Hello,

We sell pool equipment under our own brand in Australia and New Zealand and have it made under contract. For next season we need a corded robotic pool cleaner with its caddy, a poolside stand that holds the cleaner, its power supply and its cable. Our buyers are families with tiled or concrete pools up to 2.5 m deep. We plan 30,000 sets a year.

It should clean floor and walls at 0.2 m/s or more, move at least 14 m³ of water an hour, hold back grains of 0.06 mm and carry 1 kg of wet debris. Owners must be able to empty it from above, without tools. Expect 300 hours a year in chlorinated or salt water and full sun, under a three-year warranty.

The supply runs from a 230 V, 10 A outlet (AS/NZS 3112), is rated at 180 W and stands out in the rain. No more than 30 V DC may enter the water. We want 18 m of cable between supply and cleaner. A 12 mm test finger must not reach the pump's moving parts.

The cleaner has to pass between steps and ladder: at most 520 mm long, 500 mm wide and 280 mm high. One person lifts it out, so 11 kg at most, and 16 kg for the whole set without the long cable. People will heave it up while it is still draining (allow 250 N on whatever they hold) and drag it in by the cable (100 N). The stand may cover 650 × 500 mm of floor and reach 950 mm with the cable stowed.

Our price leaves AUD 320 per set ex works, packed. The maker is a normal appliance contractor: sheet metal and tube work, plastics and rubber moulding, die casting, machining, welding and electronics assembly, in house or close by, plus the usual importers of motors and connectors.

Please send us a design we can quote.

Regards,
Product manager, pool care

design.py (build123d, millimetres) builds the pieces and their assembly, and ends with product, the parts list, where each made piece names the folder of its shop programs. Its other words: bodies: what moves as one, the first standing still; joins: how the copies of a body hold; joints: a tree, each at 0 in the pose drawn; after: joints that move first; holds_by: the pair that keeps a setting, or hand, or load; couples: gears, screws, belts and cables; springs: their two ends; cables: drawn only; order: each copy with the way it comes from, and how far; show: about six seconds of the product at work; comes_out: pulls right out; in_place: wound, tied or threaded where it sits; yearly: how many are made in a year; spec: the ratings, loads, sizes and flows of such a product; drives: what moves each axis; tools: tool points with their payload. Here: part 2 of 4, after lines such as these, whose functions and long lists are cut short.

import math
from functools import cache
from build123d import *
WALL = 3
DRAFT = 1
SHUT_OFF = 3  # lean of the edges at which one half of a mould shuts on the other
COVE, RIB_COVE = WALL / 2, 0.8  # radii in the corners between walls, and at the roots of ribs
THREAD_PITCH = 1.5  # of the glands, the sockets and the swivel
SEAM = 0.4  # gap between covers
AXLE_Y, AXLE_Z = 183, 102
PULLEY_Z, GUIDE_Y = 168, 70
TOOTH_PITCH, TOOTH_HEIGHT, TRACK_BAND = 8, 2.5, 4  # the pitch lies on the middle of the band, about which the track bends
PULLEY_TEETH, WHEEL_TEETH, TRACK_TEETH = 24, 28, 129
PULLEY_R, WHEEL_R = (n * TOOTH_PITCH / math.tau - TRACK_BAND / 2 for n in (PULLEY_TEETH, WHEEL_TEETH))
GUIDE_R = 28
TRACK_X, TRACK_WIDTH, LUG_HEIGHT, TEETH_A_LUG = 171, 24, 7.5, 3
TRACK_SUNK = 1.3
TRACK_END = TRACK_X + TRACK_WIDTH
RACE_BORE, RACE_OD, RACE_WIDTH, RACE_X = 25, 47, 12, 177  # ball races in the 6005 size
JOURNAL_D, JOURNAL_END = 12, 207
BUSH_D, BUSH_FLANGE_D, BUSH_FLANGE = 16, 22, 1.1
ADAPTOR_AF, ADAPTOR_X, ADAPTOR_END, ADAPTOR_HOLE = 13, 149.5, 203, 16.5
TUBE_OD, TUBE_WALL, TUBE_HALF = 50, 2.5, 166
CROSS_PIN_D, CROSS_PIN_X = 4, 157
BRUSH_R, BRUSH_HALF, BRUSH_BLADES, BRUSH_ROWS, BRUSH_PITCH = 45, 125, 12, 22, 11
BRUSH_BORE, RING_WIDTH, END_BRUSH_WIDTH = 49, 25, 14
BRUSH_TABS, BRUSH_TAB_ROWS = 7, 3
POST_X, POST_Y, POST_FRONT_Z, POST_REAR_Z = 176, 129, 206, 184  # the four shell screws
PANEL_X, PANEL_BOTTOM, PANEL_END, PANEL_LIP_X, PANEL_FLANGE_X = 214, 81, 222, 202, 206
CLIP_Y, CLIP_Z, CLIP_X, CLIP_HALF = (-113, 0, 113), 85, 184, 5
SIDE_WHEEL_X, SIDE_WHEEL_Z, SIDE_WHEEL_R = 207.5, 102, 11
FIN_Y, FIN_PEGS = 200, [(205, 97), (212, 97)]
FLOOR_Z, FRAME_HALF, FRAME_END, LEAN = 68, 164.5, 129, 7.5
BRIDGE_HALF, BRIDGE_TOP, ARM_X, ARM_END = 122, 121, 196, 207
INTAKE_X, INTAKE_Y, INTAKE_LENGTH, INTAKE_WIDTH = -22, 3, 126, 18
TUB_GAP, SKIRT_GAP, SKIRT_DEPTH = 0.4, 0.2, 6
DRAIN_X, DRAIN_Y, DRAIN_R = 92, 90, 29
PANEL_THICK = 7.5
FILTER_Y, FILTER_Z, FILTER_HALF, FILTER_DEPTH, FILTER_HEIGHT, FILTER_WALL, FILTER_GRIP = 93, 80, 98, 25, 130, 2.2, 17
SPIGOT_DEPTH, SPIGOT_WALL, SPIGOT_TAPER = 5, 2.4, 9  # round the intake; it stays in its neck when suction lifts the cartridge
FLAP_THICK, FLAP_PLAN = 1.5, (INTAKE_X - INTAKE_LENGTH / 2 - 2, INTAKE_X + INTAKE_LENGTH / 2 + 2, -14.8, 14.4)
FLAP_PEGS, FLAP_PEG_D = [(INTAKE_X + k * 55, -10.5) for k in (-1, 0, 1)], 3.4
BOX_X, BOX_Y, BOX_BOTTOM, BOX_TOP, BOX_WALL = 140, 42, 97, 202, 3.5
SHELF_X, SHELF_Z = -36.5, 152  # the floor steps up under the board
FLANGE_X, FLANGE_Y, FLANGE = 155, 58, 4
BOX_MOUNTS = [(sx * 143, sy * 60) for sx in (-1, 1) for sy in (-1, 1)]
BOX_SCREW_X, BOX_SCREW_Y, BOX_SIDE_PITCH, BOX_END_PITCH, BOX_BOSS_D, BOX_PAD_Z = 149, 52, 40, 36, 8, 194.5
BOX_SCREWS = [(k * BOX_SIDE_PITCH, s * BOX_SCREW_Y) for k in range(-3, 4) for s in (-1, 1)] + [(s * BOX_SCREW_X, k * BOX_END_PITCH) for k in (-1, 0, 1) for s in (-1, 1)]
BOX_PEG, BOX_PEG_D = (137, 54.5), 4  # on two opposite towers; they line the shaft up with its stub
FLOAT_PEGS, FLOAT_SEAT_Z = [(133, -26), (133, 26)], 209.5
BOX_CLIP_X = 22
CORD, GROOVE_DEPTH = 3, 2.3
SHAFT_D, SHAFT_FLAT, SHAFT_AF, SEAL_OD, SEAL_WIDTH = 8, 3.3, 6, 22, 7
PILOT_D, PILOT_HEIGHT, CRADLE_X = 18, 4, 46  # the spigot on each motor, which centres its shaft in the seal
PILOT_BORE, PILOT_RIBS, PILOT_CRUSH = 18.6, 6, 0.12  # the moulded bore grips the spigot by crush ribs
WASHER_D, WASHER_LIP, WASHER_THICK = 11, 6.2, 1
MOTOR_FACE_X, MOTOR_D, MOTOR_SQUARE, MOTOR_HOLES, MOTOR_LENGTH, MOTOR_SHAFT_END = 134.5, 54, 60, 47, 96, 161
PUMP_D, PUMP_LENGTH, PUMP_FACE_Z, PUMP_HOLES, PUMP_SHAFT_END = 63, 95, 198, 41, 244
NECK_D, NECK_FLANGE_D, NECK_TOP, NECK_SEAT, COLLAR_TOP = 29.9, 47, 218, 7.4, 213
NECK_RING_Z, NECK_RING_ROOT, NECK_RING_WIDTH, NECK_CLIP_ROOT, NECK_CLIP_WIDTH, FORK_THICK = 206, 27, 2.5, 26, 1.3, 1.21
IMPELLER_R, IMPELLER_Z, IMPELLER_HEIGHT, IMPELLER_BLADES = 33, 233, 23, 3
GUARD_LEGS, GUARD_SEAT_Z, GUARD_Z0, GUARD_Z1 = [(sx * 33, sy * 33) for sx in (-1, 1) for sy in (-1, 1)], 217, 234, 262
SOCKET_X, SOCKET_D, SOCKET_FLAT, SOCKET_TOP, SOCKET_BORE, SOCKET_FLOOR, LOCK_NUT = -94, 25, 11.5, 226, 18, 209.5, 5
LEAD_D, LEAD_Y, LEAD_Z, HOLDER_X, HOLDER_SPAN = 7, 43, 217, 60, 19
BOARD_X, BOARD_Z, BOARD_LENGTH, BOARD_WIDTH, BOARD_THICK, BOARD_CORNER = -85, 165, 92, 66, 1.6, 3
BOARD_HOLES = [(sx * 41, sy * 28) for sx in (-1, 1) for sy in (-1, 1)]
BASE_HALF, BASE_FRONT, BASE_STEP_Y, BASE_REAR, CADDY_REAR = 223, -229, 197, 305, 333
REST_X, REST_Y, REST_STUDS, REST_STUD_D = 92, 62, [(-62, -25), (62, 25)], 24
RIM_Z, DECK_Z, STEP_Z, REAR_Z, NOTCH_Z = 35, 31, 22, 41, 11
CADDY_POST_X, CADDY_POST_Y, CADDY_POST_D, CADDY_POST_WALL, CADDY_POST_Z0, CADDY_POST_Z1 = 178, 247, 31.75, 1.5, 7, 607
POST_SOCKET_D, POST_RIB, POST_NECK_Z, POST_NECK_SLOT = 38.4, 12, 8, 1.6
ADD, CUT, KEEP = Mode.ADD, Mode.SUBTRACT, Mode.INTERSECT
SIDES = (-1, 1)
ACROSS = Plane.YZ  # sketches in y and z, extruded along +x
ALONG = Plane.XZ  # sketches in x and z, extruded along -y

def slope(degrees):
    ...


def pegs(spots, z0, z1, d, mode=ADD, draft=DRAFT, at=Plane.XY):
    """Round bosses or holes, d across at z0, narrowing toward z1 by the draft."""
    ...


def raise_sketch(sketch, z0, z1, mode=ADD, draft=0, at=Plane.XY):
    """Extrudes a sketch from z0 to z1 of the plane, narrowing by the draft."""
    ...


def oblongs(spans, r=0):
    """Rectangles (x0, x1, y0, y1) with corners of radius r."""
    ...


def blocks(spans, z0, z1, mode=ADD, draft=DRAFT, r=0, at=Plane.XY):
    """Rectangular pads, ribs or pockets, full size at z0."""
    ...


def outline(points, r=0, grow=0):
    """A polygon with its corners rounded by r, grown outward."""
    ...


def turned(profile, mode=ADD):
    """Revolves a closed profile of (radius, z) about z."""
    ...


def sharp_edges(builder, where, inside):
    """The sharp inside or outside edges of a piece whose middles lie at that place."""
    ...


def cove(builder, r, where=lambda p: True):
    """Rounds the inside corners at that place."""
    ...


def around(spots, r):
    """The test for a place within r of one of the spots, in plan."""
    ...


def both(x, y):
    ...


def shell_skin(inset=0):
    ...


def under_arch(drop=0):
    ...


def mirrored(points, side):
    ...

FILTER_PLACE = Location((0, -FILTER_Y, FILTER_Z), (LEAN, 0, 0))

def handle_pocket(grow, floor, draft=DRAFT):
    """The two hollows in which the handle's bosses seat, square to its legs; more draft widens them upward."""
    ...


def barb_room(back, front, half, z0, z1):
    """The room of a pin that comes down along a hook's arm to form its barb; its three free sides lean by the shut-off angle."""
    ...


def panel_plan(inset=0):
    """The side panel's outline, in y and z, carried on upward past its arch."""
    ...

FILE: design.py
def fin(end):
    """Rubber shoe on an end of the left panel, with the blade that catches the wall."""
    with BuildPart() as shoe:
        with BuildSketch(mode=Mode.PRIVATE) as plan:
            add(panel_plan(-1.5))
            add(under_arch(SEAM), mode=KEEP)
            add(oblongs([(end * FIN_Y, end * 230, 70, 120)]), mode=KEEP)
        raise_sketch(plan.sketch, PANEL_LIP_X, PANEL_X + 2, at=ACROSS)
        with BuildPart(mode=Mode.PRIVATE) as room:
            raise_sketch(panel_plan(-0.1), PANEL_LIP_X - 1, PANEL_X, at=ACROSS)
        add(room.part, mode=CUT)
        blade = outline(mirrored([(221, 103), (218.5, 103), (216, 92), (227.5, 71), (229.5, 72), (219, 92)], end))
        raise_sketch(blade, PANEL_X + 1, PANEL_X + 13, at=ACROSS)
        # pegs whose heads spring out behind the panel
        spots = [(end * y, z) for y, z in FIN_PEGS]
        pegs(spots, PANEL_X + 1, PANEL_X - WALL, 3.5, draft=0, at=ACROSS)
        pegs(spots, PANEL_X - WALL, PANEL_X - WALL - 3, 4.9, draft=20, at=ACROSS)
    return shoe.part


def make_front_fin():
    return fin(1)


def make_rear_fin():
    return fin(-1)


# ---------------------------------------------------------------- frame and running gear

HALF_TURN = Rot(0, 0, 180)


def tub(inset, top=270):
    """The frame's tub, whose end walls lean outward; its corners keep the wall's thickness."""
    with BuildPart() as solid:
        for z in (FLOOR_Z + inset, top):
            with BuildSketch(Plane.XY.offset(z)):
                Rectangle(2 * (FRAME_HALF - inset + (z - FLOOR_Z) * slope(0.6)), 2 * (FRAME_END - inset + (z - FLOOR_Z) * slope(LEAN)))
        loft(ruled=True)
        fillet([edge for edge in solid.edges() if edge.center().Z < top - 1], WALL + COVE - inset)
    return solid.part


def over_frame(drop=0):
    """What the shell, its wells and the handle's pockets take from the top of the frame."""
    with BuildPart() as room:
        blocks([(-200, 200, -215, 215)], POST_REAR_Z + 4, 290, draft=0)
        add(shell_skin(WALL + TUB_GAP + drop), mode=CUT)
        for y, z in ((-POST_Y, POST_FRONT_Z), (POST_Y, POST_REAR_Z)):
            half = 11 + drop
            with BuildPart(mode=Mode.PRIVATE) as wells:
                blocks([(s * (FRAME_HALF - 0.1 - drop), s * 199, y - 2 * half, y + 2 * half) for s in SIDES], 289, z - drop, draft=0.6)
                raise_sketch(outline([(y + s * (half + rise * slope(SHUT_OFF)), z - 1 + rise) for s, rise in ((-1, 0), (1, 0), (1, 110), (-1, 110))]), -200, 200, KEEP, at=ACROSS)
            add(wells.part)
        add(handle_pocket(2.5 + SKIRT_GAP + drop, WALL + TUB_GAP + drop, SHUT_OFF))
    return room.part


def frame_side():
    """Bridge, arms and stubs on the right of the tub."""
    guides, axles = both(GUIDE_Y, PULLEY_Z), both(AXLE_Y, AXLE_Z)
    with BuildPart() as side:
        bridge = outline([(1 - BRIDGE_HALF, CLIP_Z), (BRIDGE_HALF - 1, CLIP_Z), (BRIDGE_HALF, BRIDGE_TOP), (-BRIDGE_HALF, BRIDGE_TOP)])
        raise_sketch(bridge, FRAME_HALF - 1, ARM_X + 2, draft=0.5, at=ACROSS)
        with BuildPart(mode=Mode.PRIVATE) as backs:  # the backs of the arms run into the bridge with a radius
            blocks([(-210, 210, CLIP_Z - 5, BRIDGE_TOP + 5)], ARM_X - 2, ARM_END + 1, draft=0, at=ACROSS)
            split(bisect_by=Plane((ARM_X, 0, AXLE_Z), z_dir=(1, 0, slope(0.6))), keep=Keep.TOP)
            raise_sketch(bridge, FRAME_HALF - 1, ARM_X + 2, draft=0.5, at=ACROSS)
            cove(backs, COVE)
        arms = outline([(-AXLE_Y - 13, AXLE_Z - 14), (-BRIDGE_HALF, CLIP_Z + 0.4), (BRIDGE_HALF, CLIP_Z + 0.4), (AXLE_Y + 13, AXLE_Z - 14), (AXLE_Y + 13, AXLE_Z + 13), (BRIDGE_HALF, BRIDGE_TOP - 0.4), (-BRIDGE_HALF, BRIDGE_TOP - 0.4), (-AXLE_Y - 13, AXLE_Z + 13)])
        with BuildPart(mode=Mode.PRIVATE) as beam:
            raise_sketch(arms, ARM_X - 2, ARM_END, draft=0.6, at=ACROSS)
            add(backs.part, mode=KEEP)
        add(beam.part)
        # bays for the floats, the slot between them, and the hollow of each arm
        blocks([(s * 7.2, s * (BRIDGE_HALF - 4), CLIP_Z + 3, BRIDGE_TOP - 3) for s in SIDES] + [(-4.8, 4.8, CLIP_Z + 3, BRIDGE_TOP - 3)], ARM_END, FRAME_HALF + 0.8, CUT, 0.5, at=ACROSS)
        blocks([(-9, 9, AXLE_Z - 7, AXLE_Z + 7)], ARM_END + 1, SIDE_WHEEL_X - 2.2, CUT, 0, at=ACROSS)
        for s in SIDES:
            raise_sketch(outline(mirrored([(BRIDGE_HALF - 1, CLIP_Z + 3.4), (AXLE_Y - 11.2, AXLE_Z - 11.8), (AXLE_Y - 11.2, AXLE_Z + 11), (BRIDGE_HALF - 1, BRIDGE_TOP - 3.4)], s)), ARM_END, ARM_X + 3, CUT, DRAFT, ACROSS)
        # C-shaped seats for the rollers' bushes, open toward the ends
        with BuildSketch(mode=Mode.PRIVATE) as seats:
            with Locations(*both(AXLE_Y + 15, AXLE_Z)):
                SlotCenterToCenter(30, BUSH_D + 0.3)
        raise_sketch(seats.sketch, ARM_END, ARM_X - 2, CUT, 0.5, ACROSS)
        blocks([(y * 0.96, y * 1.1, z + s * (BUSH_D / 2 + 2.9), z + s * 20) for y, z in axles for s in SIDES], ARM_END, ARM_X + 3, CUT, 0.5, at=ACROSS)
        for y in CLIP_Y:  # beads for the side panel's clips
            raise_sketch(outline([(CLIP_X, CLIP_Z + 1), (CLIP_X, CLIP_Z - 1.1), (CLIP_X + 1.5, CLIP_Z - 1.1), (CLIP_X + 6, CLIP_Z + 1)]), y - CLIP_HALF - 1, y + CLIP_HALF + 1, at=ALONG)
        # stubs for the ball races
        stubs = guides + [(0, PULLEY_Z)]
        pegs(stubs, FRAME_HALF, RACE_X, RACE_BORE + 3.4, at=ACROSS)
        pegs(stubs, RACE_X, RACE_X + RACE_WIDTH, RACE_BORE + 0.04, draft=0, at=ACROSS)
        pegs(stubs, RACE_X + RACE_WIDTH, FRAME_HALF + 1.2, RACE_BORE - 4.4, CUT, 0.6, ACROSS)
        pegs(guides, FRAME_HALF, PANEL_FLANGE_X - 2.6, 9.4, draft=0.6, at=ACROSS)
        pegs(guides, PANEL_FLANGE_X, FRAME_HALF + 4, 3.7, CUT, 0.5, ACROSS)
    return side.part


def intake(grow=0):
    """The slot in a cartridge's floor."""
    return INTAKE_X - INTAKE_LENGTH / 2 - grow, INTAKE_X + INTAKE_LENGTH / 2 + grow, INTAKE_Y - INTAKE_WIDTH / 2 - grow, INTAKE_Y + INTAKE_WIDTH / 2 + grow


def frame_bay():
    """Intake neck, kerb and filter guides of the front bay."""
    y, kerb, neck = INTAKE_Y - FILTER_Y, (FILTER_PLACE * Pos(0, FILTER_DEPTH + 0.1, 0)).position.Y, SPIGOT_WALL + 2.6
    with BuildPart() as seat:
        blocks([(INTAKE_X - INTAKE_LENGTH / 2 - neck, INTAKE_X + INTAKE_LENGTH / 2 + neck, y - INTAKE_WIDTH / 2 - neck, y + INTAKE_WIDTH / 2 + neck), (-96, -93.5, y - 24, kerb + 1), (54, 56.5, y - 24, kerb + 1)], FLOOR_Z + 2, FILTER_Z + 5)
        split(bisect_by=Plane(FILTER_PLACE), keep=Keep.BOTTOM)
        blocks([intake(SPIGOT_WALL + 0.1)], 0, -SPIGOT_DEPTH - 0.3, CUT, SPIGOT_TAPER, at=Plane(FILTER_PLACE))
        blocks([(-98, 58.5, kerb, kerb + 2.8)], FLOOR_Z + 2, FILTER_Z + 9, draft=0.5)
        # low guides beside the cartridge, and ramps that stand it off the end wall, so that its outer panel has a way out all round
        with BuildPart(mode=Mode.PRIVATE) as guides:
            blocks([(s * (FILTER_HALF + 0.2), s * (FILTER_HALF + 3.2), -150, -100) for s in SIDES], FLOOR_Z + 2, FILTER_Z + 30, draft=0.6)
            split(bisect_by=Plane(FILTER_PLACE * Location((0, -12, 0), (90, 0, 0))), keep=Keep.TOP)
            with BuildPart(mode=Mode.PRIVATE) as ramps:
                blocks([(s * (FILTER_HALF - 8.6), s * (FILTER_HALF - 5.4), -150, -100) for s in SIDES], FLOOR_Z + 2, FILTER_Z + 70, draft=0.6)
                raise_sketch(outline([(-FILTER_DEPTH - 0.2, -15), (-FILTER_DEPTH - 0.5, 25), (-FILTER_DEPTH - 12, 65), (-FILTER_DEPTH - 12, -15)]), -100, 100, KEEP, at=Plane(FILTER_PLACE * ACROSS.location))
            add(ramps.part)
            add(tub(1.5), mode=KEEP)
        add(guides.part)
        # ribs outside the end wall
        with BuildPart(mode=Mode.PRIVATE) as ribs:
            blocks([(x - 1.6, x + 1.6, -175, -125) for x in (-90, -30, 30, 90)], 235, 150, draft=0.5)
            raise_sketch(outline([(-FRAME_END - 9, 150), (-166, 198), (-170, 240), (-FRAME_END - 20.5, 240)]), -100, 100, KEEP, at=ACROSS)
        add(ribs.part)
    return seat.part


def make_frame():
    with BuildPart() as frame:
        add(tub(0))
        add(tub(WALL, 275), mode=CUT)
        for piece in (frame_side(), frame_bay()):
            add([piece, HALF_TURN * piece])
        add(over_frame(), mode=CUT)
        # posts for the shell's screws
        for y, z in ((-POST_Y, POST_FRONT_Z), (POST_Y, POST_REAR_Z)):
            pegs(both(POST_X, y), z, z - 20, 10.8)
            blocks([(s * FRAME_HALF, s * POST_X, y - 1.5, y + 1.5) for s in SIDES], z, z - 19, draft=0.5)
            pegs(both(POST_X, y), z, z - 18, 4, CUT, 0.5)
        # towers for the motor unit, cored from below
        seat = BOX_TOP - FLANGE
        blocks([(x - 13.5, x + 13.5, y - 13, y + 13) for x, y in BOX_MOUNTS], FLOOR_Z + 1, seat, r=6)
        blocks([(x - 10.8, x + 10.8, y - 10.3, y + 10.3) for x, y in BOX_MOUNTS], FLOOR_Z, seat - WALL, CUT, r=3.5)
        pegs(BOX_MOUNTS, seat - 1, seat - 16, 10)
        pegs(BOX_MOUNTS, seat, seat - 14, 4, CUT, 0.5)
        pegs([(s * BOX_PEG[0], s * BOX_PEG[1]) for s in SIDES], seat, seat + FLANGE - 0.5, BOX_PEG_D)
        pegs([(0, PULLEY_Z)], FRAME_HALF - 5, FRAME_HALF + 5, ADAPTOR_HOLE, CUT, 0, ACROSS)
        # dimples for the studs on the caddy's rest
        pegs(REST_STUDS, FLOOR_Z + 1, FLOOR_Z + 2 * WALL + 0.4, REST_STUD_D + 7)
        pegs(REST_STUDS, FLOOR_Z, FLOOR_Z + WALL + 0.4, REST_STUD_D + 1.4, CUT, 5)
        # radii in the bays, under and over the bridges, in the arms, round stubs, posts, towers and dimples, and at the roots of necks, kerbs, guides and ribs
        floor = lambda p: abs(p.Z - FLOOR_Z - WALL) < 0.01
        cove(frame, COVE, lambda p: FRAME_HALF < abs(p.X) < ARM_X - 2 and CLIP_Z + 2 < p.Z < BRIDGE_TOP - 2 and abs(p.Y) < BRIDGE_HALF - 2)
        cove(frame, COVE, lambda p: FRAME_HALF < abs(p.X) < FRAME_HALF + 2 and abs(p.Y) < BRIDGE_HALF - 10)
        cove(frame, COVE, lambda p: abs(p.X) > ARM_X + 2.5 and BRIDGE_HALF - 2 < abs(p.Y) < AXLE_Y - 10)
        cove(frame, COVE, lambda p: FRAME_HALF < abs(p.X) < POST_X - 3 and 1 < abs(abs(p.Y) - POST_Y) < 2 and p.Z > BRIDGE_TOP)
        cove(frame, COVE, lambda p: floor(p) and (abs(p.Y) < BOX_Y or abs(p.X) > FILTER_HALF + 20))
        cove(frame, RIB_COVE, lambda p: floor(p) and abs(p.Y) < FRAME_END - 14 and abs(p.X) < FILTER_HALF + 0.1)
        cove(frame, RIB_COVE, lambda p: abs(abs(p.X) - FILTER_HALF) < 10 and abs(p.Y) > FILTER_Y + 10 and p.Z < FILTER_Z + 60)
        cove(frame, RIB_COVE, lambda p: abs(p.X) < FILTER_HALF and abs(p.Y) > FRAME_END + 10)
        for s in SIDES:
            y = s * (FILTER_Y - INTAKE_Y)
            blocks([(-s * (INTAKE_X - INTAKE_LENGTH / 2), -s * (INTAKE_X + INTAKE_LENGTH / 2), y - INTAKE_WIDTH / 2, y + INTAKE_WIDTH / 2)], FILTER_Z + 5, FLOOR_Z, CUT)
            drain = Vector(-s * DRAIN_X, s * DRAIN_Y)
            pegs([tuple(drain + Vector(17, 0).rotate(Axis.Z, 60 * k + 30))[:2] for k in range(6)], FLOOR_Z, FLOOR_Z + WALL, 10, CUT, 0)
            pegs([tuple(drain)[:2]], FLOOR_Z, FLOOR_Z + WALL, 6, CUT, 0)
    return frame.part


def make_diaphragm():
    with BuildPart() as valve:
        turned([(0, -2.2), (8, -2.2), (DRAIN_R, -1.2), (DRAIN_R, 0), (3.05, 0), (3.05, WALL), (4.2, WALL), (2.4, WALL + 4), (0, WALL + 4)])
    return valve.part


def make_side_float():
    with BuildPart() as foam:
        blocks([(-55.8, 55.8, -15.4, 15.4)], 36, 0, draft=DRAFT, r=3)
    return foam.part


# The track runs clockwise, seen from the right: (y, z, radius of its toothed face); it bends backward under the guide wheels.
BACK_BEND = -(GUIDE_R + LUG_HEIGHT + TRACK_BAND)
TRACK_WHEELS = [(y, z, r - math.copysign(TRACK_SUNK, r)) for y, z, r in
                ((0, PULLEY_Z, PULLEY_R), (GUIDE_Y, PULLEY_Z, BACK_BEND), (AXLE_Y, AXLE_Z, WHEEL_R), (-AXLE_Y, AXLE_Z, WHEEL_R), (-GUIDE_Y, PULLEY_Z, BACK_BEND))]


@cache
def track_bends():
    """For each wheel: its centre, its radius, and the angles of the track's outward normal where it runs on and off."""
    leaves = []
    for (y0, z0, r0), (y1, z1, r1) in zip(TRACK_WHEELS, TRACK_WHEELS[1:] + TRACK_WHEELS[:1]):
        leaves.append(math.atan2(z1 - z0, y1 - y0) + math.acos((r0 - r1) / math.hypot(y1 - y0, z1 - z0)))
    return [(Vector(y, z), r, on, on - math.copysign((on - off) * math.copysign(1, r) % math.tau, r)) for (y, z, r), on, off in zip(TRACK_WHEELS, leaves[-1:] + leaves, leaves)]


def normal(angle):
    return Vector(math.cos(angle), math.sin(angle))


@cache
def track_teeth():
    """Root and outward angle of every tooth, evenly spaced along the middle of the band, starting on top of the pulley."""
    bends, runs = track_bends(), []
    for (centre, r, on, off), (following, r1, on1, _) in zip(bends, bends[1:] + bends[:1]):
        start = centre + normal(off) * r
        runs += [((on - off) * (r + TRACK_BAND / 2), centre, r, on), ((following + normal(on1) * r1 - start).length, start, 0, off)]
    length = sum(run[0] for run in runs)
    teeth = []
    for k in range(TRACK_TEETH):
        s = (runs[0][0] / 2 + k * length / TRACK_TEETH) % length
        for span, point, r, angle in runs:
            if s <= span:
                bent = angle - s / (r + TRACK_BAND / 2)
                teeth.append((point + normal(bent) * r, bent) if r else (point + normal(angle - math.pi / 2) * s, angle))
                break
            s -= span
    return teeth


def wheel_place(y, z):
    """A wheel's z lies along +x, and its first groove takes the track's tooth in the middle of the wrap."""
    middle = Vector(y, z) + (normal(math.atan2(0.1, y)) * WHEEL_R if y else Vector(0, PULLEY_R))
    angle = min(track_teeth(), key=lambda tooth: (tooth[0] - middle).length)[1]
    return Pos(0, y, z) * ACROSS.location * Rot(0, 0, math.degrees(angle))


def make_track():
    bends = track_bends()
    with BuildPart() as track:
        with BuildSketch() as loop:
            for lift, mode in ((TRACK_BAND, ADD), (0, CUT)):
                with BuildLine():
                    for (centre, r, on, off), (following, r1, on1, _) in zip(bends, bends[1:] + bends[:1]):
                        ThreePointArc(*[centre + normal(a) * (r + lift) for a in (on, (on + off) / 2, off)])
                        Line(centre + normal(off) * (r + lift), following + normal(on1) * (r1 + lift))
                make_face(mode=mode)
            roots = [Location(point, math.degrees(angle) - 90) for point, angle in track_teeth()]
            with Locations(*roots):
                Polygon((-2, 0.5), (-1.1, -TOOTH_HEIGHT), (1.1, -TOOTH_HEIGHT), (2, 0.5), align=None)
            with Locations(*roots[::TEETH_A_LUG]):
                Polygon((-2.4, TRACK_BAND - 0.6), (2.4, TRACK_BAND - 0.6), (3.4, TRACK_BAND + LUG_HEIGHT), (-3.4, TRACK_BAND + LUG_HEIGHT), align=None)
        extrude(loop.sketch, amount=TRACK_WIDTH)
    return track.part


def toothed(radius, teeth, z0, z1):
    """Rim with grooves for the track's teeth."""
    pegs([(0, 0)], z0, z1, 2 * radius, draft=0.5)
    with BuildSketch() as grooves:
        with PolarLocations(radius, teeth):
            Polygon((0.6, -2.5), (0.6, 2.5), (-TOOTH_HEIGHT - 0.3, 1.5), (-TOOTH_HEIGHT - 0.3, -1.5), align=None)
    raise_sketch(grooves.sketch, z1, z0, CUT, 0.5)


def race_seat(mouth):
    """Pocket for a ball race, from the inner side, with a lead-in and a shoulder for the outer ring."""
    land = RACE_X + RACE_WIDTH - 7.5
    pegs([(0, 0)], mouth, land, RACE_OD + 0.1 + 2 * (land - mouth) * slope(2), CUT, 2)
    pegs([(0, 0)], land, RACE_X + RACE_WIDTH, RACE_OD - 0.08, CUT, 0)


def hexagon(across_flats):
    with BuildSketch() as plan:
        RegularPolygon(across_flats / 2, 6, major_radius=False)
    return plan.sketch


def shaft_end(flats, grow=0):
    """The pump's shaft has one flat, the gear motor's two."""
    with BuildSketch() as plan:
        Circle(SHAFT_D / 2 + grow)
        add(oblongs([(-9, SHAFT_FLAT + grow, -9, 9) if flats == 1 else (-SHAFT_AF / 2 - grow, SHAFT_AF / 2 + grow, -9, 9)]), mode=KEEP)
    return plan.sketch


def make_pulley():
    with BuildPart() as pulley:
        toothed(PULLEY_R, PULLEY_TEETH, TRACK_X - 0.5, TRACK_END - 0.5)
        pegs([(0, 0)], TRACK_X - 2.7, TRACK_X - 0.5, 2 * PULLEY_R + 7)
        race_seat(TRACK_X - 2.7)
        pegs([(0, 0)], RACE_X + RACE_WIDTH, TRACK_END - 3.5, RACE_OD - 2.6, CUT)
        raise_sketch(hexagon(ADAPTOR_AF + 6.4), TRACK_END - 1, ADAPTOR_END - 0.3, draft=DRAFT)
        cove(pulley, COVE, lambda p: p.Z > RACE_X + RACE_WIDTH + 1 and math.hypot(p.X, p.Y) < RACE_OD / 2)
        raise_sketch(hexagon(ADAPTOR_AF + 0.15), TRACK_END - 3.5, ADAPTOR_END, CUT, 0.5)
    return pulley.part


def make_guide_wheel():
    """Its rim runs on to the side panel, which keeps wheel and race on the stub."""
    end = ADAPTOR_END - 0.3
    with BuildPart() as wheel:
        pegs([(0, 0)], TRACK_X, end, 2 * GUIDE_R, draft=0.6)
        race_seat(TRACK_X)
        pegs([(0, 0)], end, RACE_X + RACE_WIDTH + 2.4, RACE_OD + 1, CUT)
        pegs([(0, 0)], RACE_X + RACE_WIDTH, RACE_X + RACE_WIDTH + 2.4, RACE_OD - 2.8, CUT, 3)
    return wheel.part


def make_adaptor():
    """Loose coupling from the gear motor's flats to the pulley's hexagon"""
    waist = TRACK_END - 12
    with BuildPart() as adaptor:
        raise_sketch(hexagon(ADAPTOR_AF), waist, ADAPTOR_END, draft=0.5)
        raise_sketch(hexagon(ADAPTOR_AF), waist, ADAPTOR_X, draft=0.5)
        raise_sketch(shaft_end(2, 0.15), ADAPTOR_X, MOTOR_SHAFT_END + 0.3, CUT, 0.5)
        pegs([(0, 0)], ADAPTOR_END, MOTOR_SHAFT_END + 3, 7.4, CUT, 0.5)
    return adaptor.part


FLOOD_HOLES = [(-15, 0), (15, 0), (0, -15), (0, 15)]

def make_end_wheel():
    web, bore = TRACK_END - 3.2, TUBE_OD - 2 * TUBE_WALL
    with BuildPart() as wheel:
        toothed(WHEEL_R, WHEEL_TEETH, TRACK_X - 0.5, TRACK_END - 0.5)
        pegs([(0, 0)], TRACK_X - 3, TRACK_X - 0.5, 2 * WHEEL_R + 11)
        pegs([(0, 0)], TRACK_X - 3, web, 2 * WHEEL_R - 9.4, CUT, 0.7)
        # spigot that slips into the tube, with ribs as its stop and a hole for the cross pin
        pegs([(0, 0)], web + 1, CROSS_PIN_X - 12, bore - 0.4 + 2 * (web + 1 - TUBE_HALF) * slope(0.7), draft=0.7)
        with BuildSketch(mode=Mode.PRIVATE) as ribs:
            with PolarLocations(25.5, 6, 30):
                Rectangle(8.4, 2.2)
        raise_sketch(ribs.sketch, web + 1, TUBE_HALF, draft=0.5)
        pegs([(0, 0)], CROSS_PIN_X - 12, web, bore - 4.8, CUT, 0.7)
        pegs(FLOOD_HOLES, web, TRACK_END, 6, CUT, 0)  # let the air out of the tube
        pegs([(0, CROSS_PIN_X)], -30, 30, CROSS_PIN_D, CUT, 0, ACROSS)
        pegs([(0, 0)], TRACK_END - 1, JOURNAL_END, JOURNAL_D + 0.1, draft=0.6)
        pegs([(0, 0)], web, JOURNAL_END - 2.5, 6.4, CUT)
        cove(wheel, 1.3, lambda p: JOURNAL_D < math.hypot(p.X, p.Y) < WHEEL_R - 4 and p.Z > TRACK_X)
        cove(wheel, 0.6, lambda p: math.hypot(p.X, p.Y) < JOURNAL_D and p.Z > web)  # lies in the lead-in of the bush
        chamfer(wheel.faces().sort_by(Axis.Z)[-1].edges(), 0.6)
    return wheel.part


def make_roller_bush():
    """Takes the wear of a roller's journal, and comes out with the roller. Its square end, toward +x, keys it in the frame's seat"""
    r, face = BUSH_D / 2, ARM_X - 0.15
    with BuildPart() as bush:
        pegs([(0, 0)], face - BUSH_FLANGE, face, BUSH_FLANGE_D, draft=0)
        with BuildSketch(mode=Mode.PRIVATE) as plan:
            with BuildLine():
                FilletPolyline((0, -r), (r, -r), (r, r), (0, r), radius=3)
                ThreePointArc((0, r), (-r, 0), (0, -r))
            make_face()
        raise_sketch(plan.sketch, face, ARM_END, draft=0.5)
        pegs([(0, 0)], face - BUSH_FLANGE, ARM_END, JOURNAL_D + 0.35, CUT, 0.5)
        pegs([(0, 0)], face - BUSH_FLANGE, face - BUSH_FLANGE + 0.6, JOURNAL_D + 1.3, CUT, 45)
    return bush.part


def make_roller_tube():
    with BuildPart() as tube:
        with BuildSketch():
            Circle(TUBE_OD / 2)
            Circle(TUBE_OD / 2 - TUBE_WALL, mode=CUT)
        extrude(amount=TUBE_HALF, both=True)
        pegs([(0, s * CROSS_PIN_X) for s in SIDES], -30, 30, CROSS_PIN_D, CUT, 0, ACROSS)
    return tube.part


def brush_section():
    with BuildSketch() as section:
        Circle(TUBE_OD / 2 + 2)
        with PolarLocations(TUBE_OD / 2, BRUSH_BLADES):
            Polygon((0, -1.3), (BRUSH_R - TUBE_OD / 2, -0.8), (BRUSH_R - TUBE_OD / 2, 0.8), (0, 1.3), align=None)
        Circle(BRUSH_BORE / 2, mode=CUT)
    return section.sketch


def brush_tabs(grow=0):
    """One edge of the mat, unrolled between two blades: x runs round the tube, y along it."""
    rows = [(k - (BRUSH_TABS - 1) / 2) * BRUSH_TAB_ROWS * BRUSH_PITCH for k in range(BRUSH_TABS)]
    edge = [(3.6 - grow, 6, -BRUSH_HALF - 1, BRUSH_HALF + 1)]
    return oblongs(edge + [(x0 - grow, x1 + grow, y - half - grow, y + half + grow) for y in rows for x0, x1, half in ((-1, 4, 1.8), (-3.6, -0.4, 3.6))])


def make_brush():
    """A mat that is wrapped round the tube and shut by a row of T-shaped tabs, so that it is changed in place."""
    with BuildPart() as brush:
        extrude(brush_section(), amount=BRUSH_HALF, both=True)
        raise_sketch(brush_tabs(0.2) - brush_tabs(), TUBE_OD / 2 - 3, TUBE_OD / 2 + 3, CUT, at=Plane(Rot(0, 0, 180 / BRUSH_BLADES) * ACROSS.location))
        # a row of short scrubbing fins between each two blades, which they leave free to fold
        with BuildPart(mode=Mode.PRIVATE) as fins:
            with BuildSketch(Plane.XY.offset(-0.8)):
                with PolarLocations(0, BRUSH_BLADES, 180 / BRUSH_BLADES):
                    Polygon((26, -3), (41, -7.5), (42.5, 0), (41, 7.5), (26, 3), align=None)
            extrude(amount=1.6)
        add([Pos(0, 0, (k - (BRUSH_ROWS - 1) / 2) * BRUSH_PITCH) * fins.part for k in range(BRUSH_ROWS)])
    return brush.part


def make_end_brush():
    with BuildPart() as brush:
        extrude(Rot(0, 0, 180 / BRUSH_BLADES) * brush_section(), amount=END_BRUSH_WIDTH)
        pegs([(0, END_BRUSH_WIDTH / 2)], -30, 30, CROSS_PIN_D + 0.5, CUT, 0, ACROSS)  # the cross pin goes in through these holes
    return brush.part


def make_climbing_ring():
    with BuildPart() as ring:
        with BuildSketch():
            Circle(BRUSH_R)
            Circle(TUBE_OD / 2 - 1, mode=CUT)
        extrude(amount=RING_WIDTH)
        fillet(ring.edges().filter_by(GeomType.CIRCLE).filter_by(lambda edge: edge.radius > TUBE_OD / 2), 1.5)
    return ring.part


# ---------------------------------------------------------------- filters

FILTER_SPREAD = FILTER_HEIGHT * slope(0.5)
FILTER_WINDOWS, FILTER_SILL = [(9 - FILTER_HALF, FILTER_HALF - 9, -60, 60)], 10
CAP_HOOK_X, CAP_LEDGE = FILTER_HALF + FILTER_SPREAD + 1.7, 12
PANEL_Y = FILTER_DEPTH - FILTER_WALL - 0.03 - PANEL_THICK / 2  # at the floor; each panel lies on the holder's drafted wall, where the flow presses it
HOLDER_GATE = (68, 0)


def filter_rim(grow=0):
    return [(-FILTER_HALF - FILTER_SPREAD - grow, FILTER_HALF + FILTER_SPREAD + grow, -FILTER_DEPTH - FILTER_SPREAD - grow, FILTER_DEPTH + FILTER_SPREAD + grow)]


def make_filter_holder(staked=True):
    with BuildPart() as holder:
        blocks(filter_rim(), FILTER_HEIGHT, 0, draft=0.5, r=3)
        blocks(filter_rim(-FILTER_WALL), FILTER_HEIGHT, FILTER_WALL, CUT, 0.5)
        blocks(FILTER_WINDOWS, FILTER_HEIGHT, FILTER_SILL, CUT, SHUT_OFF)
        # ribs behind the panels, ledges for the cap's hooks, the intake with its spigot, a pad for the sprue, and the flap's pegs
        inner = PANEL_Y - PANEL_THICK / 2 - 0.1
        with BuildPart(mode=Mode.PRIVATE) as ribs:
            blocks([(s * (FILTER_HALF - 10), s * (FILTER_HALF + 4), k * inner, k * (inner - 3.3)) for s in SIDES for k in SIDES], 1, FILTER_HEIGHT - 14, draft=0.5)
            blocks(filter_rim(-1), FILTER_HEIGHT, 0, KEEP, 0.5)
        add(ribs.part)
        blocks([(s * FILTER_HALF, s * (CAP_HOOK_X - 0.15), -10, 10) for s in SIDES], FILTER_HEIGHT, FILTER_HEIGHT - CAP_LEDGE, draft=0.5)
        blocks([intake(SPIGOT_WALL)], 0, -SPIGOT_DEPTH, draft=SPIGOT_TAPER)
        blocks([intake()], -SPIGOT_DEPTH, FILTER_WALL, CUT, 0.5)
        pegs([HOLDER_GATE], 0, -SPIGOT_DEPTH, 4.6)
        neck = FILTER_WALL + FLAP_THICK
        pegs(FLAP_PEGS, 1, neck + 1.5 * FLAP_PEG_D * (not staked), FLAP_PEG_D, draft=0)
        if staked:
            pegs(FLAP_PEGS, neck, neck + 1.5 * FLAP_PEG_D / 4, 2 * FLAP_PEG_D, draft=0)
    return holder.part


def cap_windows():
    """For the pins that form the cap's barbs."""
    return [Rot(0, 0, turn) * Pos(-CAP_HOOK_X, 0) * barb_room(-0.4, 1.5, 3.2, -CAP_LEDGE - 0.15, FILTER_WALL + 1) for turn in (0, 180)]


def make_filter_cap():
    edge, catch = CAP_HOOK_X, -CAP_LEDGE - 0.15
    x, y, outer = FILTER_HALF + FILTER_SPREAD - FILTER_WALL - 0.25, PANEL_Y + FILTER_SPREAD - PANEL_THICK / 2 - 0.15, PANEL_Y + FILTER_SPREAD + PANEL_THICK / 2
    with BuildPart() as cap:
        blocks(filter_rim(), 0, FILTER_WALL, draft=0, r=3)
        blocks([(-45, 45, -1.3, 1.3)], 1, FILTER_GRIP)
        # skirt and lips, between which the panels' rims lie in a groove; the flow presses them on the lips, so that no water passes over them
        blocks([(-x, x, -y, y)], 0, -5)
        blocks([(1.7 - x, x - 1.7, 1.7 - y, y - 1.7)], -5, 0, CUT)
        blocks([(FILTER_WINDOWS[0][0] + 0.4, FILTER_WINDOWS[0][1] - 0.4, s * outer, s * (outer + 1.9)) for s in SIDES], 0, -5, draft=0.5)
        # hooks; a finger lifts their tails to let the cap go
        for s in SIDES:
            blocks([(s * FILTER_HALF, s * (edge + 2), -7, 7)], 0, FILTER_WALL, draft=0)
            blocks([(s * edge, s * (edge + 2), -7, 7)], 0, catch - 10, draft=0.5)
            raise_sketch(outline(mirrored([(edge - 1.3, catch), (edge + 0.4, catch - 4.5), (edge + 1, catch - 4.5), (edge + 1, catch)], s)), -3, 3, at=ALONG)
        add(cap_windows(), mode=CUT)
    return cap.part


def make_filter_panel():
    """Pleated polyester in a moulded rim with cross braces."""
    half, top = FILTER_HALF - FILTER_WALL - 0.3, FILTER_HEIGHT - FILTER_WALL - 0.3
    with BuildPart() as panel:
        with BuildSketch(ALONG):
            add(oblongs([(-half, half, 0, top)]))
            add(oblongs([(s * 2, s * (half - 7), z0, z1) for s in SIDES for z0, z1 in ((8, top / 2 - 2), (top / 2 + 2, top - 7))]), mode=CUT)
        extrude(amount=PANEL_THICK / 2, both=True)
        folds = [((k - 22) * (half - 4) / 22, 2.4 * (-1) ** k) for k in range(45)]
        raise_sketch(outline([(x, y - 0.5) for x, y in folds] + [(x, y + 0.5) for x, y in folds[::-1]]), 4, top - 4)
    return panel.part


def make_flap():
    with BuildPart() as flap:
        blocks([FLAP_PLAN], 0, FLAP_THICK, draft=0, r=2)
        pegs(FLAP_PEGS, 0, FLAP_THICK, FLAP_PEG_D + 0.1, CUT, 0)
    return flap.part


# ---------------------------------------------------------------- sealed motor unit

COVER_TOP = BOX_TOP + BOX_WALL
MOTOR_SCREWS = [(sy * MOTOR_HOLES / 2, sz * MOTOR_HOLES / 2) for sy in SIDES for sz in SIDES]
MOTOR_PLAN = (-MOTOR_SQUARE / 2, MOTOR_SQUARE / 2) * 2
SOCKET_RING_DEPTH = 1.55
MOTOR_PAD_X, SEAL_X = BOX_X + 1, BOX_X + 1.5
HOLDER_SCREWS = [(s * HOLDER_X, LEAD_Y + k * HOLDER_SPAN / 2) for s in SIDES for k in SIDES]


def box_plan(grow=0):
    return oblongs([(-BOX_X - grow, BOX_X + grow, -BOX_Y - grow, BOX_Y + grow)], 10 + grow)


def keyed(d, flat, grow=0):
    """A barrel with one flat, toward +y, or the hole that keeps it from turning."""
    with BuildSketch() as plan:
        Circle(d / 2 + grow)
        add(oblongs([(-d, d, -d, flat + grow)]), mode=KEEP)
    return plan.sketch


def box_flange(z0, z1):
    """The rim that box and cover share."""
    blocks([(-FLANGE_X, FLANGE_X, -FLANGE_Y, FLANGE_Y)], z0, z1, r=10)
    pegs(BOX_MOUNTS, z0, z1, 16)
    pegs(BOX_MOUNTS, z0, z1, 5.4, CUT, 0)


def box_body(inset):
    with BuildPart() as body:
        raise_sketch(box_plan(-inset), BOX_TOP, BOX_BOTTOM + inset, draft=0.6)
        blocks([(-160, SHELF_X + inset, -60, 60)], BOX_BOTTOM, SHELF_Z + inset, CUT)
        cove(body, BOX_WALL / 2 + inset)
        fillet(sharp_edges(body, lambda p: p.Z < BOARD_Z, False), 1.5 * BOX_WALL - inset)
    return body.part


def make_motor_box():
    shaft = [(0, PULLEY_Z)]
    with BuildPart() as box:
        add(box_body(0))
        box_flange(BOX_TOP, BOX_TOP - FLANGE)
        cove(box, BOX_WALL / 2, lambda p: abs(p.Z - BOX_TOP + FLANGE) < 0.01)
        blocks([(x - 13, x + 13, s * (FLANGE_Y - 2), s * (FLANGE_Y - 0.3)) for x in (-BOX_CLIP_X, BOX_CLIP_X) for s in SIDES], BOX_TOP - FLANGE, BOX_TOP - FLANGE - 0.8, draft=0)  # beads for the clips
        for s, floor in ((-1, SHELF_Z), (1, BOX_BOTTOM)):
            blocks([(s * x - 1.6, s * x + 1.6, -BOX_Y - 4, BOX_Y + 4) for x in (55, 100)], BOX_TOP - 1, floor + 8, draft=0.5)
        cove(box, RIB_COVE, lambda p: BOX_Y - 2 < abs(p.Y) < BOX_Y + 5 and SHELF_Z - 50 < p.Z < BOX_TOP - 3)
        # bosses for the cover's screws; the one over the shaft is a low pad that runs into the wall, so that the slide draws off it
        bosses = [spot for spot in BOX_SCREWS if spot != (BOX_SCREW_X, 0)]
        pegs(bosses, BOX_TOP - 1, BOX_TOP - 14, BOX_BOSS_D)
        cove(box, RIB_COVE, around(bosses, 4.5))
        root, nose, half = BOX_X - 3, BOX_SCREW_X + BOX_BOSS_D / 2, BOX_BOSS_D / 2
        raise_sketch(outline([(root, -half - 0.3), (nose, -half), (nose, half), (root, half + 0.3)], 2), BOX_TOP - 1, BOX_PAD_Z)
        cove(box, RIB_COVE, around([(BOX_SCREW_X, 0)], 10.5))
        # the seal's housing and the pads for the gear motor's screws
        pegs(shaft, BOX_X - 2, SEAL_X + SEAL_WIDTH + 0.3, SEAL_OD + 6.4, at=ACROSS)
        screws = [(y, PULLEY_Z + z) for y, z in MOTOR_SCREWS]
        pegs(screws, BOX_X - 2, MOTOR_PAD_X, WASHER_D + 1.6, at=ACROSS)
        add(box_body(BOX_WALL), mode=CUT)
        # rails on both sides of the screws, which seat the gear motor square to its seal
        blocks([(MOTOR_FACE_X, BOX_X - 2, y - 0.9, y + 0.9) for y in (s * (MOTOR_HOLES / 2 + k * 3.6) for s in SIDES for k in SIDES)], BOX_BOTTOM + 3, BOX_TOP, draft=0)
        cove(box, RIB_COVE, lambda p: MOTOR_FACE_X < p.X < BOX_X - 3 and SHELF_Z - 10 < p.Z < PULLEY_Z)
        cove(box, COVE, lambda p: BOX_X - 1 < p.X < BOX_X and math.hypot(p.Y, p.Z - PULLEY_Z) < SEAL_OD)
        # one core pin forms the seal's seat and the bore for the motor's spigot; a cradle carries the motor's tail
        pegs(shaft, SEAL_X - 1, BOX_X + 10, SEAL_OD, CUT, 0, ACROSS)
        with BuildSketch(mode=Mode.PRIVATE) as bore:
            with Locations(shaft):
                Circle(PILOT_BORE / 2)
                with PolarLocations(PILOT_D / 2 - PILOT_CRUSH + 1, PILOT_RIBS, 90):
                    Circle(1, mode=CUT)
        raise_sketch(bore.sketch, BOX_X - 6, BOX_X + 2, CUT, at=ACROSS)
        with BuildPart(mode=Mode.PRIVATE) as cradle:
            blocks([(CRADLE_X - 1.5, CRADLE_X + 1.5, -BOX_Y + 2.5, BOX_Y - 2.5)], BOX_BOTTOM + 3, PULLEY_Z - 18, draft=0.6)
            pegs(shaft, CRADLE_X - 3, CRADLE_X + 3, MOTOR_D + 0.1, CUT, 0, ACROSS)
        add(cradle.part)
        cove(box, COVE, lambda p: abs(p.X - CRADLE_X) < 2 and p.Z < PULLEY_Z and abs(p.Y) < BOX_Y - 3)
        # a hole and a slot for the frame's pegs
        with BuildSketch(mode=Mode.PRIVATE) as sockets:
            with Locations(BOX_PEG):
                Circle(BOX_PEG_D / 2 + 0.05)
            with Locations(-Vector(BOX_PEG)):
                SlotCenterToCenter(1.5, BOX_PEG_D + 0.1)
        raise_sketch(sockets.sketch, BOX_TOP - FLANGE, BOX_TOP, CUT, 0.5)
        pegs(screws, BOX_X - 6, BOX_X + 2, 4.5, CUT, 0, ACROSS)
        # groove for the O-ring
        raise_sketch(box_plan(3.5) - box_plan(-0.5), BOX_TOP, BOX_TOP - GROOVE_DEPTH, CUT)
        cove(box, 0.4, lambda p: abs(p.Z - BOX_TOP + GROOVE_DEPTH) < 0.01)
        pegs(BOX_SCREWS, BOX_TOP, BOX_TOP - 11.5, 2.9, CUT, 0.5)
        posts = [(BOARD_X + x, y) for x, y in BOARD_HOLES]
        pegs(posts, SHELF_Z + 2, BOARD_Z, 6.8)
        cove(box, RIB_COVE, around(posts, 4))
        pegs(posts, BOARD_Z, SHELF_Z + BOX_WALL + 0.5, 2.45, CUT, 0.5)
    return box.part


def make_box_cover():
    socket, heads = [(SOCKET_X, 0)], both(PUMP_HOLES / 2, 0)
    with BuildPart() as cover:
        box_flange(BOX_TOP, COVER_TOP)
        # stiffening ribs, which carry the floats on their pegs
        blocks([(-153, 153, y - 1, y + 1) for _, y in FLOAT_PEGS] + [(s * 140, s * 142.4, -50, 50) for s in SIDES], COVER_TOP - 1, FLOAT_SEAT_Z)
        pegs([spot for x, y in FLOAT_PEGS for spot in both(x, y)], COVER_TOP - 1, FLOAT_SEAT_Z + 18, 5.2)
        pegs([(0, 0)], COVER_TOP - 1, COLLAR_TOP, NECK_D + 7)
        pegs(heads, COVER_TOP - 1, COVER_TOP + 2, 10.5)
        pegs(GUARD_LEGS, COVER_TOP - 1, GUARD_SEAT_Z, 10.2)
        pegs(HOLDER_SCREWS, COVER_TOP - 1, LEAD_Z, 10)
        blocks([(s * HOLDER_X - 1.2, s * HOLDER_X + 1.2, LEAD_Y - 7, LEAD_Y + 7) for s in SIDES], COVER_TOP - 1, LEAD_Z - LEAD_D / 2 + 1)  # bite 1 into the lead
        pegs(socket, COVER_TOP - 1, SOCKET_FLOOR, SOCKET_D + 7)
        pegs([(0, 0)], BOX_TOP, COLLAR_TOP, NECK_D + 0.15, CUT, 0)
        pegs([(0, 0)], BOX_TOP, BOX_TOP + 1.5, NECK_D + 1.2, CUT, 20)
        pegs(heads, BOX_TOP, BOX_TOP + 2.8, 6, CUT)  # the neck's screw heads key the pump against turning
        pegs(GUARD_LEGS + HOLDER_SCREWS, LEAD_Z, COVER_TOP - 0.5, 4, CUT, 0.5)
        raise_sketch(Pos(SOCKET_X, 0) * keyed(SOCKET_D, SOCKET_FLAT, 0.15), BOX_TOP, SOCKET_FLOOR, CUT)
        pegs(socket, BOX_TOP, BOX_TOP + 2.6, SOCKET_D + 0.5, CUT, 0)
        pegs(socket, BOX_TOP, BOX_TOP + SOCKET_RING_DEPTH, SOCKET_D + 5.2, CUT, 0)
        pegs(BOX_SCREWS, BOX_TOP, COVER_TOP, 3.9, CUT, 0)
    return cover.part


def make_box_clip():
    """Its profile: x toward the box, y up from the middle of the two rims."""
    half = (FLANGE + BOX_WALL) / 2
    hook = [(-2.4, -half - 3), (5.5, -half - 3), (5.5, -half - 1), (3.6, -half), (2.2, -half), (2.2, -half - 0.85), (0, -half - 0.85)]
    jaw = [(0, half), (4.5, half), (5.5, half + 0.5), (5.5, half + 2.4), (-2.4, half + 2.4)]
    with BuildPart() as clip:
        for s in SIDES:
            raise_sketch(outline(hook + jaw), 0, s * 11, draft=0.5)
    return clip.part


def make_box_seal():
    with BuildPart() as seal:
        path = box_plan(1.5).face().outer_wire()
        with BuildSketch(Plane(path @ 0.02, z_dir=path % 0.02)):
            Circle(CORD / 2)
        sweep(path=path)
    return seal.part


def pilot():
    """A motor's bearing boss, 0.04 under its bore, with a lead-in."""
    r = PILOT_D / 2 - 0.02
    turned([(0, 0), (r, 0), (r, PILOT_HEIGHT - 0.5), (r - 0.5, PILOT_HEIGHT), (0, PILOT_HEIGHT)])


def make_gear_motor():
    """Square gearhead on a round brushed motor; its face lies on z = 0."""
    with BuildPart() as motor:
        blocks([MOTOR_PLAN], 0, -9, draft=0, r=5)
        turned([(0, -9), (28.5, -9), (28.5, -34), (MOTOR_D / 2, -34), (MOTOR_D / 2, -MOTOR_LENGTH + 6), (25, -MOTOR_LENGTH + 4), (10, -MOTOR_LENGTH + 4), (9, -MOTOR_LENGTH), (0, -MOTOR_LENGTH)])
        blocks([(s * 16 - 2.4, s * 16 + 2.4, -0.4, 0.4) for s in SIDES], 4 - MOTOR_LENGTH, -MOTOR_LENGTH, draft=0)
        pilot()
        pegs(MOTOR_SCREWS, 0, -8.5, 4, CUT, 0)
        pegs([(0, 0)], PILOT_HEIGHT, -24, SHAFT_D + 0.05, CUT, 0)
    return motor.part


def output_shaft(buried, flat_from, end, flats):
    with BuildPart() as shaft:
        pegs([(0, 0)], -buried, flat_from, SHAFT_D, draft=0)
        raise_sketch(shaft_end(flats), flat_from, end)
        chamfer(shaft.faces().sort_by(Axis.Z)[-1].edges(), 0.4)
    return shaft.part


def make_gear_motor_shaft():
    with BuildPart() as shaft:
        add(output_shaft(23.9, ADAPTOR_X - 0.2 - MOTOR_FACE_X, MOTOR_SHAFT_END - MOTOR_FACE_X, 2))
    return shaft.part


def make_pump_motor():
    r, end = PUMP_D / 2, -PUMP_LENGTH
    with BuildPart() as motor:
        turned([(0, 0), (r - 1, 0), (r, -1), (r, end + 8), (r - 2, end + 5), (11, end + 5), (10, end), (0, end)])
        blocks([(-4, 4, s * 12, s * 30) for s in SIDES], end + 6, end + 1, draft=0)  # brush holders
        pilot()
        turned([(0, PILOT_HEIGHT), (SHAFT_D / 2 + 0.025, PILOT_HEIGHT), (SHAFT_D / 2 + 0.025, -12), (19.5, -12), (19.5, -68), (SHAFT_D / 2 + 0.025, -68), (SHAFT_D / 2 + 0.025, end + 3), (0, end + 3)], CUT)
        pegs(both(PUMP_HOLES / 2, 0), 0, -8.5, 3, CUT, 0)
    return motor.part


def make_pump_rotor():
    end = PUMP_SHAFT_END - PUMP_FACE_Z
    with BuildPart() as rotor:
        add(output_shaft(PUMP_LENGTH - 3.1, IMPELLER_Z - PUMP_FACE_Z, end, 1))
        turned([(0, -12.2), (6, -12.2), (6, -14), (15, -15), (16, -20), (19, -20), (19, -52), (16, -52), (15, -57), (8, -58), (8, -67.8), (0, -67.8)])  # windings, stack and commutator
        pegs([(0, 0)], end, end - 16, 4, CUT, 0)
    return rotor.part


def make_pump_neck():
    r, face = NECK_D / 2, PUMP_FACE_Z
    with BuildPart() as neck:
        turned([(PILOT_D / 2, face), (NECK_FLANGE_D / 2, face), (NECK_FLANGE_D / 2, BOX_TOP - 0.3), (NECK_FLANGE_D / 2 - 0.3, BOX_TOP), (r, BOX_TOP), (r, NECK_TOP - 0.8), (r - 0.8, NECK_TOP),
                (SEAL_OD / 2 + 0.5, NECK_TOP), (SEAL_OD / 2, NECK_TOP - 0.5), (SEAL_OD / 2, NECK_TOP - NECK_SEAT), (PILOT_D / 2, NECK_TOP - NECK_SEAT)])
        for root, z, width in ((NECK_RING_ROOT, NECK_RING_Z, NECK_RING_WIDTH), (NECK_CLIP_ROOT, COLLAR_TOP, NECK_CLIP_WIDTH)):
            turned([(root / 2, z), (r + 1, z), (r + 1, z + width), (root / 2, z + width)], CUT)
        pegs(both(PUMP_HOLES / 2, 0), face, BOX_TOP, 3.4, CUT, 0)
    return neck.part


FORK_OUTLINE = [(-17.5, 20, 1), (-17.5, -18, 14), (17.5, -18, 14), (17.5, 20, 1), (14.2, 20, 1), (12.65, 11, 3), (13.1, 6, 3), (13.1, -13.1, 13), (-13.1, -13.1, 13), (-13.1, 6, 3), (-12.65, 11, 3), (-14.2, 20, 1)]


def make_fork_clip():
    with BuildPart() as clip:
        with BuildSketch() as plan:
            add(outline([(x, y) for x, y, _ in FORK_OUTLINE]))
            for x, y, r in FORK_OUTLINE:
                fillet(plan.vertices().sort_by_distance((x, y))[0], r)
        extrude(amount=FORK_THICK)
    return clip.part


def blade(below=0):
    """One blade, lofted through radial sections along its left-hand helix, which lifts the water as it turns anticlockwise; with `below`, the room under its middle, whose ends lean by the shut-off angle."""
    sections = []
    for k in range(5):
        z = IMPELLER_Z + 4 + 14 * k / 4
        points = [(5, 0), (70, 0), (70, -below), (5, -below)] if below else [(5, 1.5), (IMPELLER_R, 0.9), (IMPELLER_R, -0.9), (5, -1.5)]
        lean = SHUT_OFF * (1 - k / 2) if below else 0
        sections.append(Pos(0, 0, z) * Rot(0, 0, -24 * k) * Rot(lean, 0, 0) * Plane.XZ.location * outline(points).face())
    with BuildPart() as solid:
        loft(sections)
    return solid.part


def make_impeller():
    top = IMPELLER_Z + IMPELLER_HEIGHT
    with BuildPart() as impeller:
        pegs([(0, 0)], IMPELLER_Z, top, 12.6, draft=0.8)
        with BuildPart(mode=Mode.PRIVATE) as root:  # under a blade the hub is drafted the other way
            pegs([(0, 0)], top, IMPELLER_Z, 13.6, draft=0.8)
            add(blade(40), mode=KEEP)
        add([Rot(0, 0, 360 * k / IMPELLER_BLADES) * part for k in range(IMPELLER_BLADES) for part in (blade(), root.part)])
        raise_sketch(shaft_end(1, 0.13), IMPELLER_Z, PUMP_SHAFT_END, CUT, 0.5)
        pegs([(0, 0)], top, PUMP_SHAFT_END, 4.6, CUT, 0.5)
    return impeller.part


def make_impeller_guard():
    with BuildPart() as guard:
        pegs([(0, 0)], GUARD_Z1, GUARD_Z0, 2 * IMPELLER_R + 9)
        pegs(GUARD_LEGS, GUARD_Z1, GUARD_SEAT_Z, 15, draft=0.6)
        with BuildSketch(mode=Mode.PRIVATE) as webs:
            with PolarLocations(38.5, 4, 45):
                Rectangle(6, 3)
        raise_sketch(webs.sketch, GUARD_Z1, GUARD_Z0 + 2, draft=0.6)
        with BuildSketch(mode=Mode.PRIVATE) as bars:  # between the legs, down to just over the ribs of the box's cover; they keep fingers out when a cartridge is lifted
            for turn in range(-30, 31, 15):
                with PolarLocations(37.5, 4, turn):
                    Rectangle(4, 3.5)
        raise_sketch(bars.sketch, GUARD_Z1, FLOAT_SEAT_Z + 1.5, draft=0.5)
        pegs([(0, 0)], GUARD_Z1, GUARD_Z0, 2 * IMPELLER_R + 4, CUT)
        pegs(GUARD_LEGS, GUARD_Z1, GUARD_SEAT_Z + 2.5, 10.6, CUT, 0.6)
        pegs(GUARD_LEGS, GUARD_SEAT_Z, GUARD_SEAT_Z + 3, 5.4, CUT, 0)
    return guard.part


def make_cable_holder():
    half = HOLDER_SPAN / 2
    with BuildPart() as holder:
        blocks([(-5, 5, -half - 5, half + 5)], 0, 2.5, r=4.5)
        with BuildPart(mode=Mode.PRIVATE) as arch:
            raise_sketch(outline([(-4.9, 0), (4.9, 0), (4.3, 5.6), (-4.3, 5.6)], 0), -6, 6, at=ACROSS)
            blocks([(-4.6, 4.6, -6, 6)], 0, 6, KEEP)
        add(arch.part)
        pegs([(0, -0.1)], -6, 6, LEAD_D + 0.1, CUT, 0, ACROSS)
        pegs([(0, -half), (0, half)], 0, 3, 5.2, CUT, 0)
    return holder.part


def make_cable_nut(tapped=True):
    with BuildPart() as nut:
        with BuildSketch(mode=Mode.PRIVATE) as plan:
            RegularPolygon(SOCKET_D / 2 + 2.6, 8, major_radius=False)
        raise_sketch(plan.sketch, -9, 4.5, draft=DRAFT)
        pegs([(0, 0)], -9, 2, SOCKET_D - THREAD_PITCH - 0.1, CUT)
        if tapped:
            pegs([(0, 0)], -9, -0.5, SOCKET_D, CUT, 0)
            pegs([(0, 0)], -0.5, 2, SOCKET_D - THREAD_PITCH, CUT, 0)
        pegs([(0, 0)], 2, 4.5, LEAD_D + 2, CUT, 0)
    return nut.part


def make_cable_grommet():
    with BuildPart() as grommet:
        turned([(LEAD_D / 2 - 0.4, -5), (SOCKET_BORE / 2 + 0.3, -5), (SOCKET_BORE / 2 + 0.5, -0.3), (11.4, -0.3), (11.4, 3.3), (LEAD_D / 2 - 0.4, 3.3)])
    return grommet.part


SOCKET_PINS = [(6, 0), (-2, 3.5), (-2, -3.5)]  # one pin stands further out, so that the plug goes in one way only


def make_box_socket():
    with BuildPart() as socket:
        r = SOCKET_D / 2
        turned([(0, BOX_TOP - 2), (r + 5, BOX_TOP - 2), (r + 5, BOX_TOP), (r, BOX_TOP), (r, SOCKET_TOP), (SOCKET_BORE / 2, SOCKET_TOP), (SOCKET_BORE / 2, SOCKET_FLOOR), (0, SOCKET_FLOOR)])
        blocks([(-r, r, SOCKET_FLAT, r)], BOX_TOP + 2.3, SOCKET_TOP, CUT, 0)
        pegs(SOCKET_PINS, BOX_TOP - 5, SOCKET_FLOOR + 4, 2, draft=0)
    return socket.part


def make_lock_nut(d, across_flats):
    with BuildPart() as nut:
        with BuildSketch():
            add(hexagon(across_flats))
            Circle(d / 2, mode=CUT)
        extrude(amount=LOCK_NUT)
    return nut.part


def make_box_plug():
    with BuildPart() as plug:
        with BuildSketch():
            RegularPolygon(11, 3)
            Circle(SOCKET_BORE / 2 - 0.3, mode=KEEP)
        extrude(amount=SOCKET_TOP - 5 - SOCKET_FLOOR)
        pegs(SOCKET_PINS, 0, 5, 1.98, CUT, 0)
    return plug.part


def make_control_board():
    with BuildPart() as board:
        blocks([(-BOARD_LENGTH / 2, BOARD_LENGTH / 2, -BOARD_WIDTH / 2, BOARD_WIDTH / 2)], 0, BOARD_THICK, draft=0, r=BOARD_CORNER)
        pegs(BOARD_HOLES, 0, BOARD_THICK, 3.2, CUT, 0)
    return board.part


def make_desiccant():
    with BuildPart() as sachet:
        blocks([(-35, 35, -24, 24)], 0, 12, draft=0)
        fillet(sachet.edges(), 5)
    return sachet.part


def top_float(plan, side):
    """Foam on two pegs of the box's cover; the shell keeps it from rising off them."""
    with BuildPart() as foam:
        raise_sketch(outline(plan, 4), FLOAT_SEAT_Z, 280, draft=1.5)
        add(shell_skin(WALL + 2), mode=KEEP)
        pegs(mirrored(FLOAT_PEGS, side), FLOAT_SEAT_Z, FLOAT_SEAT_Z + 19, 4.6, CUT)
    return foam.part


def make_box_float():
    return top_float([(-150, -33), (-116, -33), (-116, 33), (-150, 33)], -1)


def make_drive_float():
    return top_float([(68, -79), (159, -79), (159, 79), (112, 79), (112, -17), (68, -17)], 1)

# ---------------------------------------------------------------- caddy

def base_block(inset, rear, top, bottom=0):
    with BuildPart() as block:
        blocks([(inset - BASE_HALF, BASE_HALF - inset, BASE_FRONT + inset, rear - inset)], bottom, top - inset, draft=2, r=46 - inset)
        fillet(block.faces().sort_by(Axis.Z)[-1].edges(), 8 - inset)
    return block.part


def base_body(inset):
    """The outside of the base, or with an inset the room under it."""
    with BuildPart() as body:
        add(base_block(inset, BASE_REAR + 60, RIM_Z, -inset / WALL))
        blocks([(22 - inset - BASE_HALF, BASE_HALF - 22 + inset, BASE_FRONT + 22 - inset, BASE_REAR + 50)], RIM_Z, DECK_Z - inset, CUT, 35, 26 + inset)
        blocks([(-260, 260, BASE_STEP_Y - 1 - inset, 420)], 60, STEP_Z - inset, CUT)
        blocks([(-260, 260, -270, BASE_REAR - inset)], -2, 70, KEEP)
        blocks([(inset - REST_X, REST_X - inset, inset - REST_Y, REST_Y - inset)], DECK_Z - 2 - inset / 2, FLOOR_Z - inset, draft=12, r=30 - inset)  # rest under the robot's floor
    return body.part


def base_notches():
    """The room between the four feet."""
    with BuildPart() as notches:
        raise_sketch(outline([(-143, -2), (143, -2), (134, NOTCH_Z), (-134, NOTCH_Z)]), -400, 300, at=ALONG)
        raise_sketch(outline([(-119, -2), (156, -2), (149, NOTCH_Z), (-112, NOTCH_Z)]), -250, 250, at=ACROSS)
    return notches.part


def post_necks(d):
    """The left neck is round and locates the rear piece; the right one is a slot, which takes up the scatter of the two mouldings"""
    with BuildSketch() as plan:
        with Locations((-CADDY_POST_X, CADDY_POST_Y)):
            Circle(d / 2)
        with Locations((CADDY_POST_X, CADDY_POST_Y)):
            SlotCenterToCenter(POST_NECK_SLOT, d)
    return plan.sketch
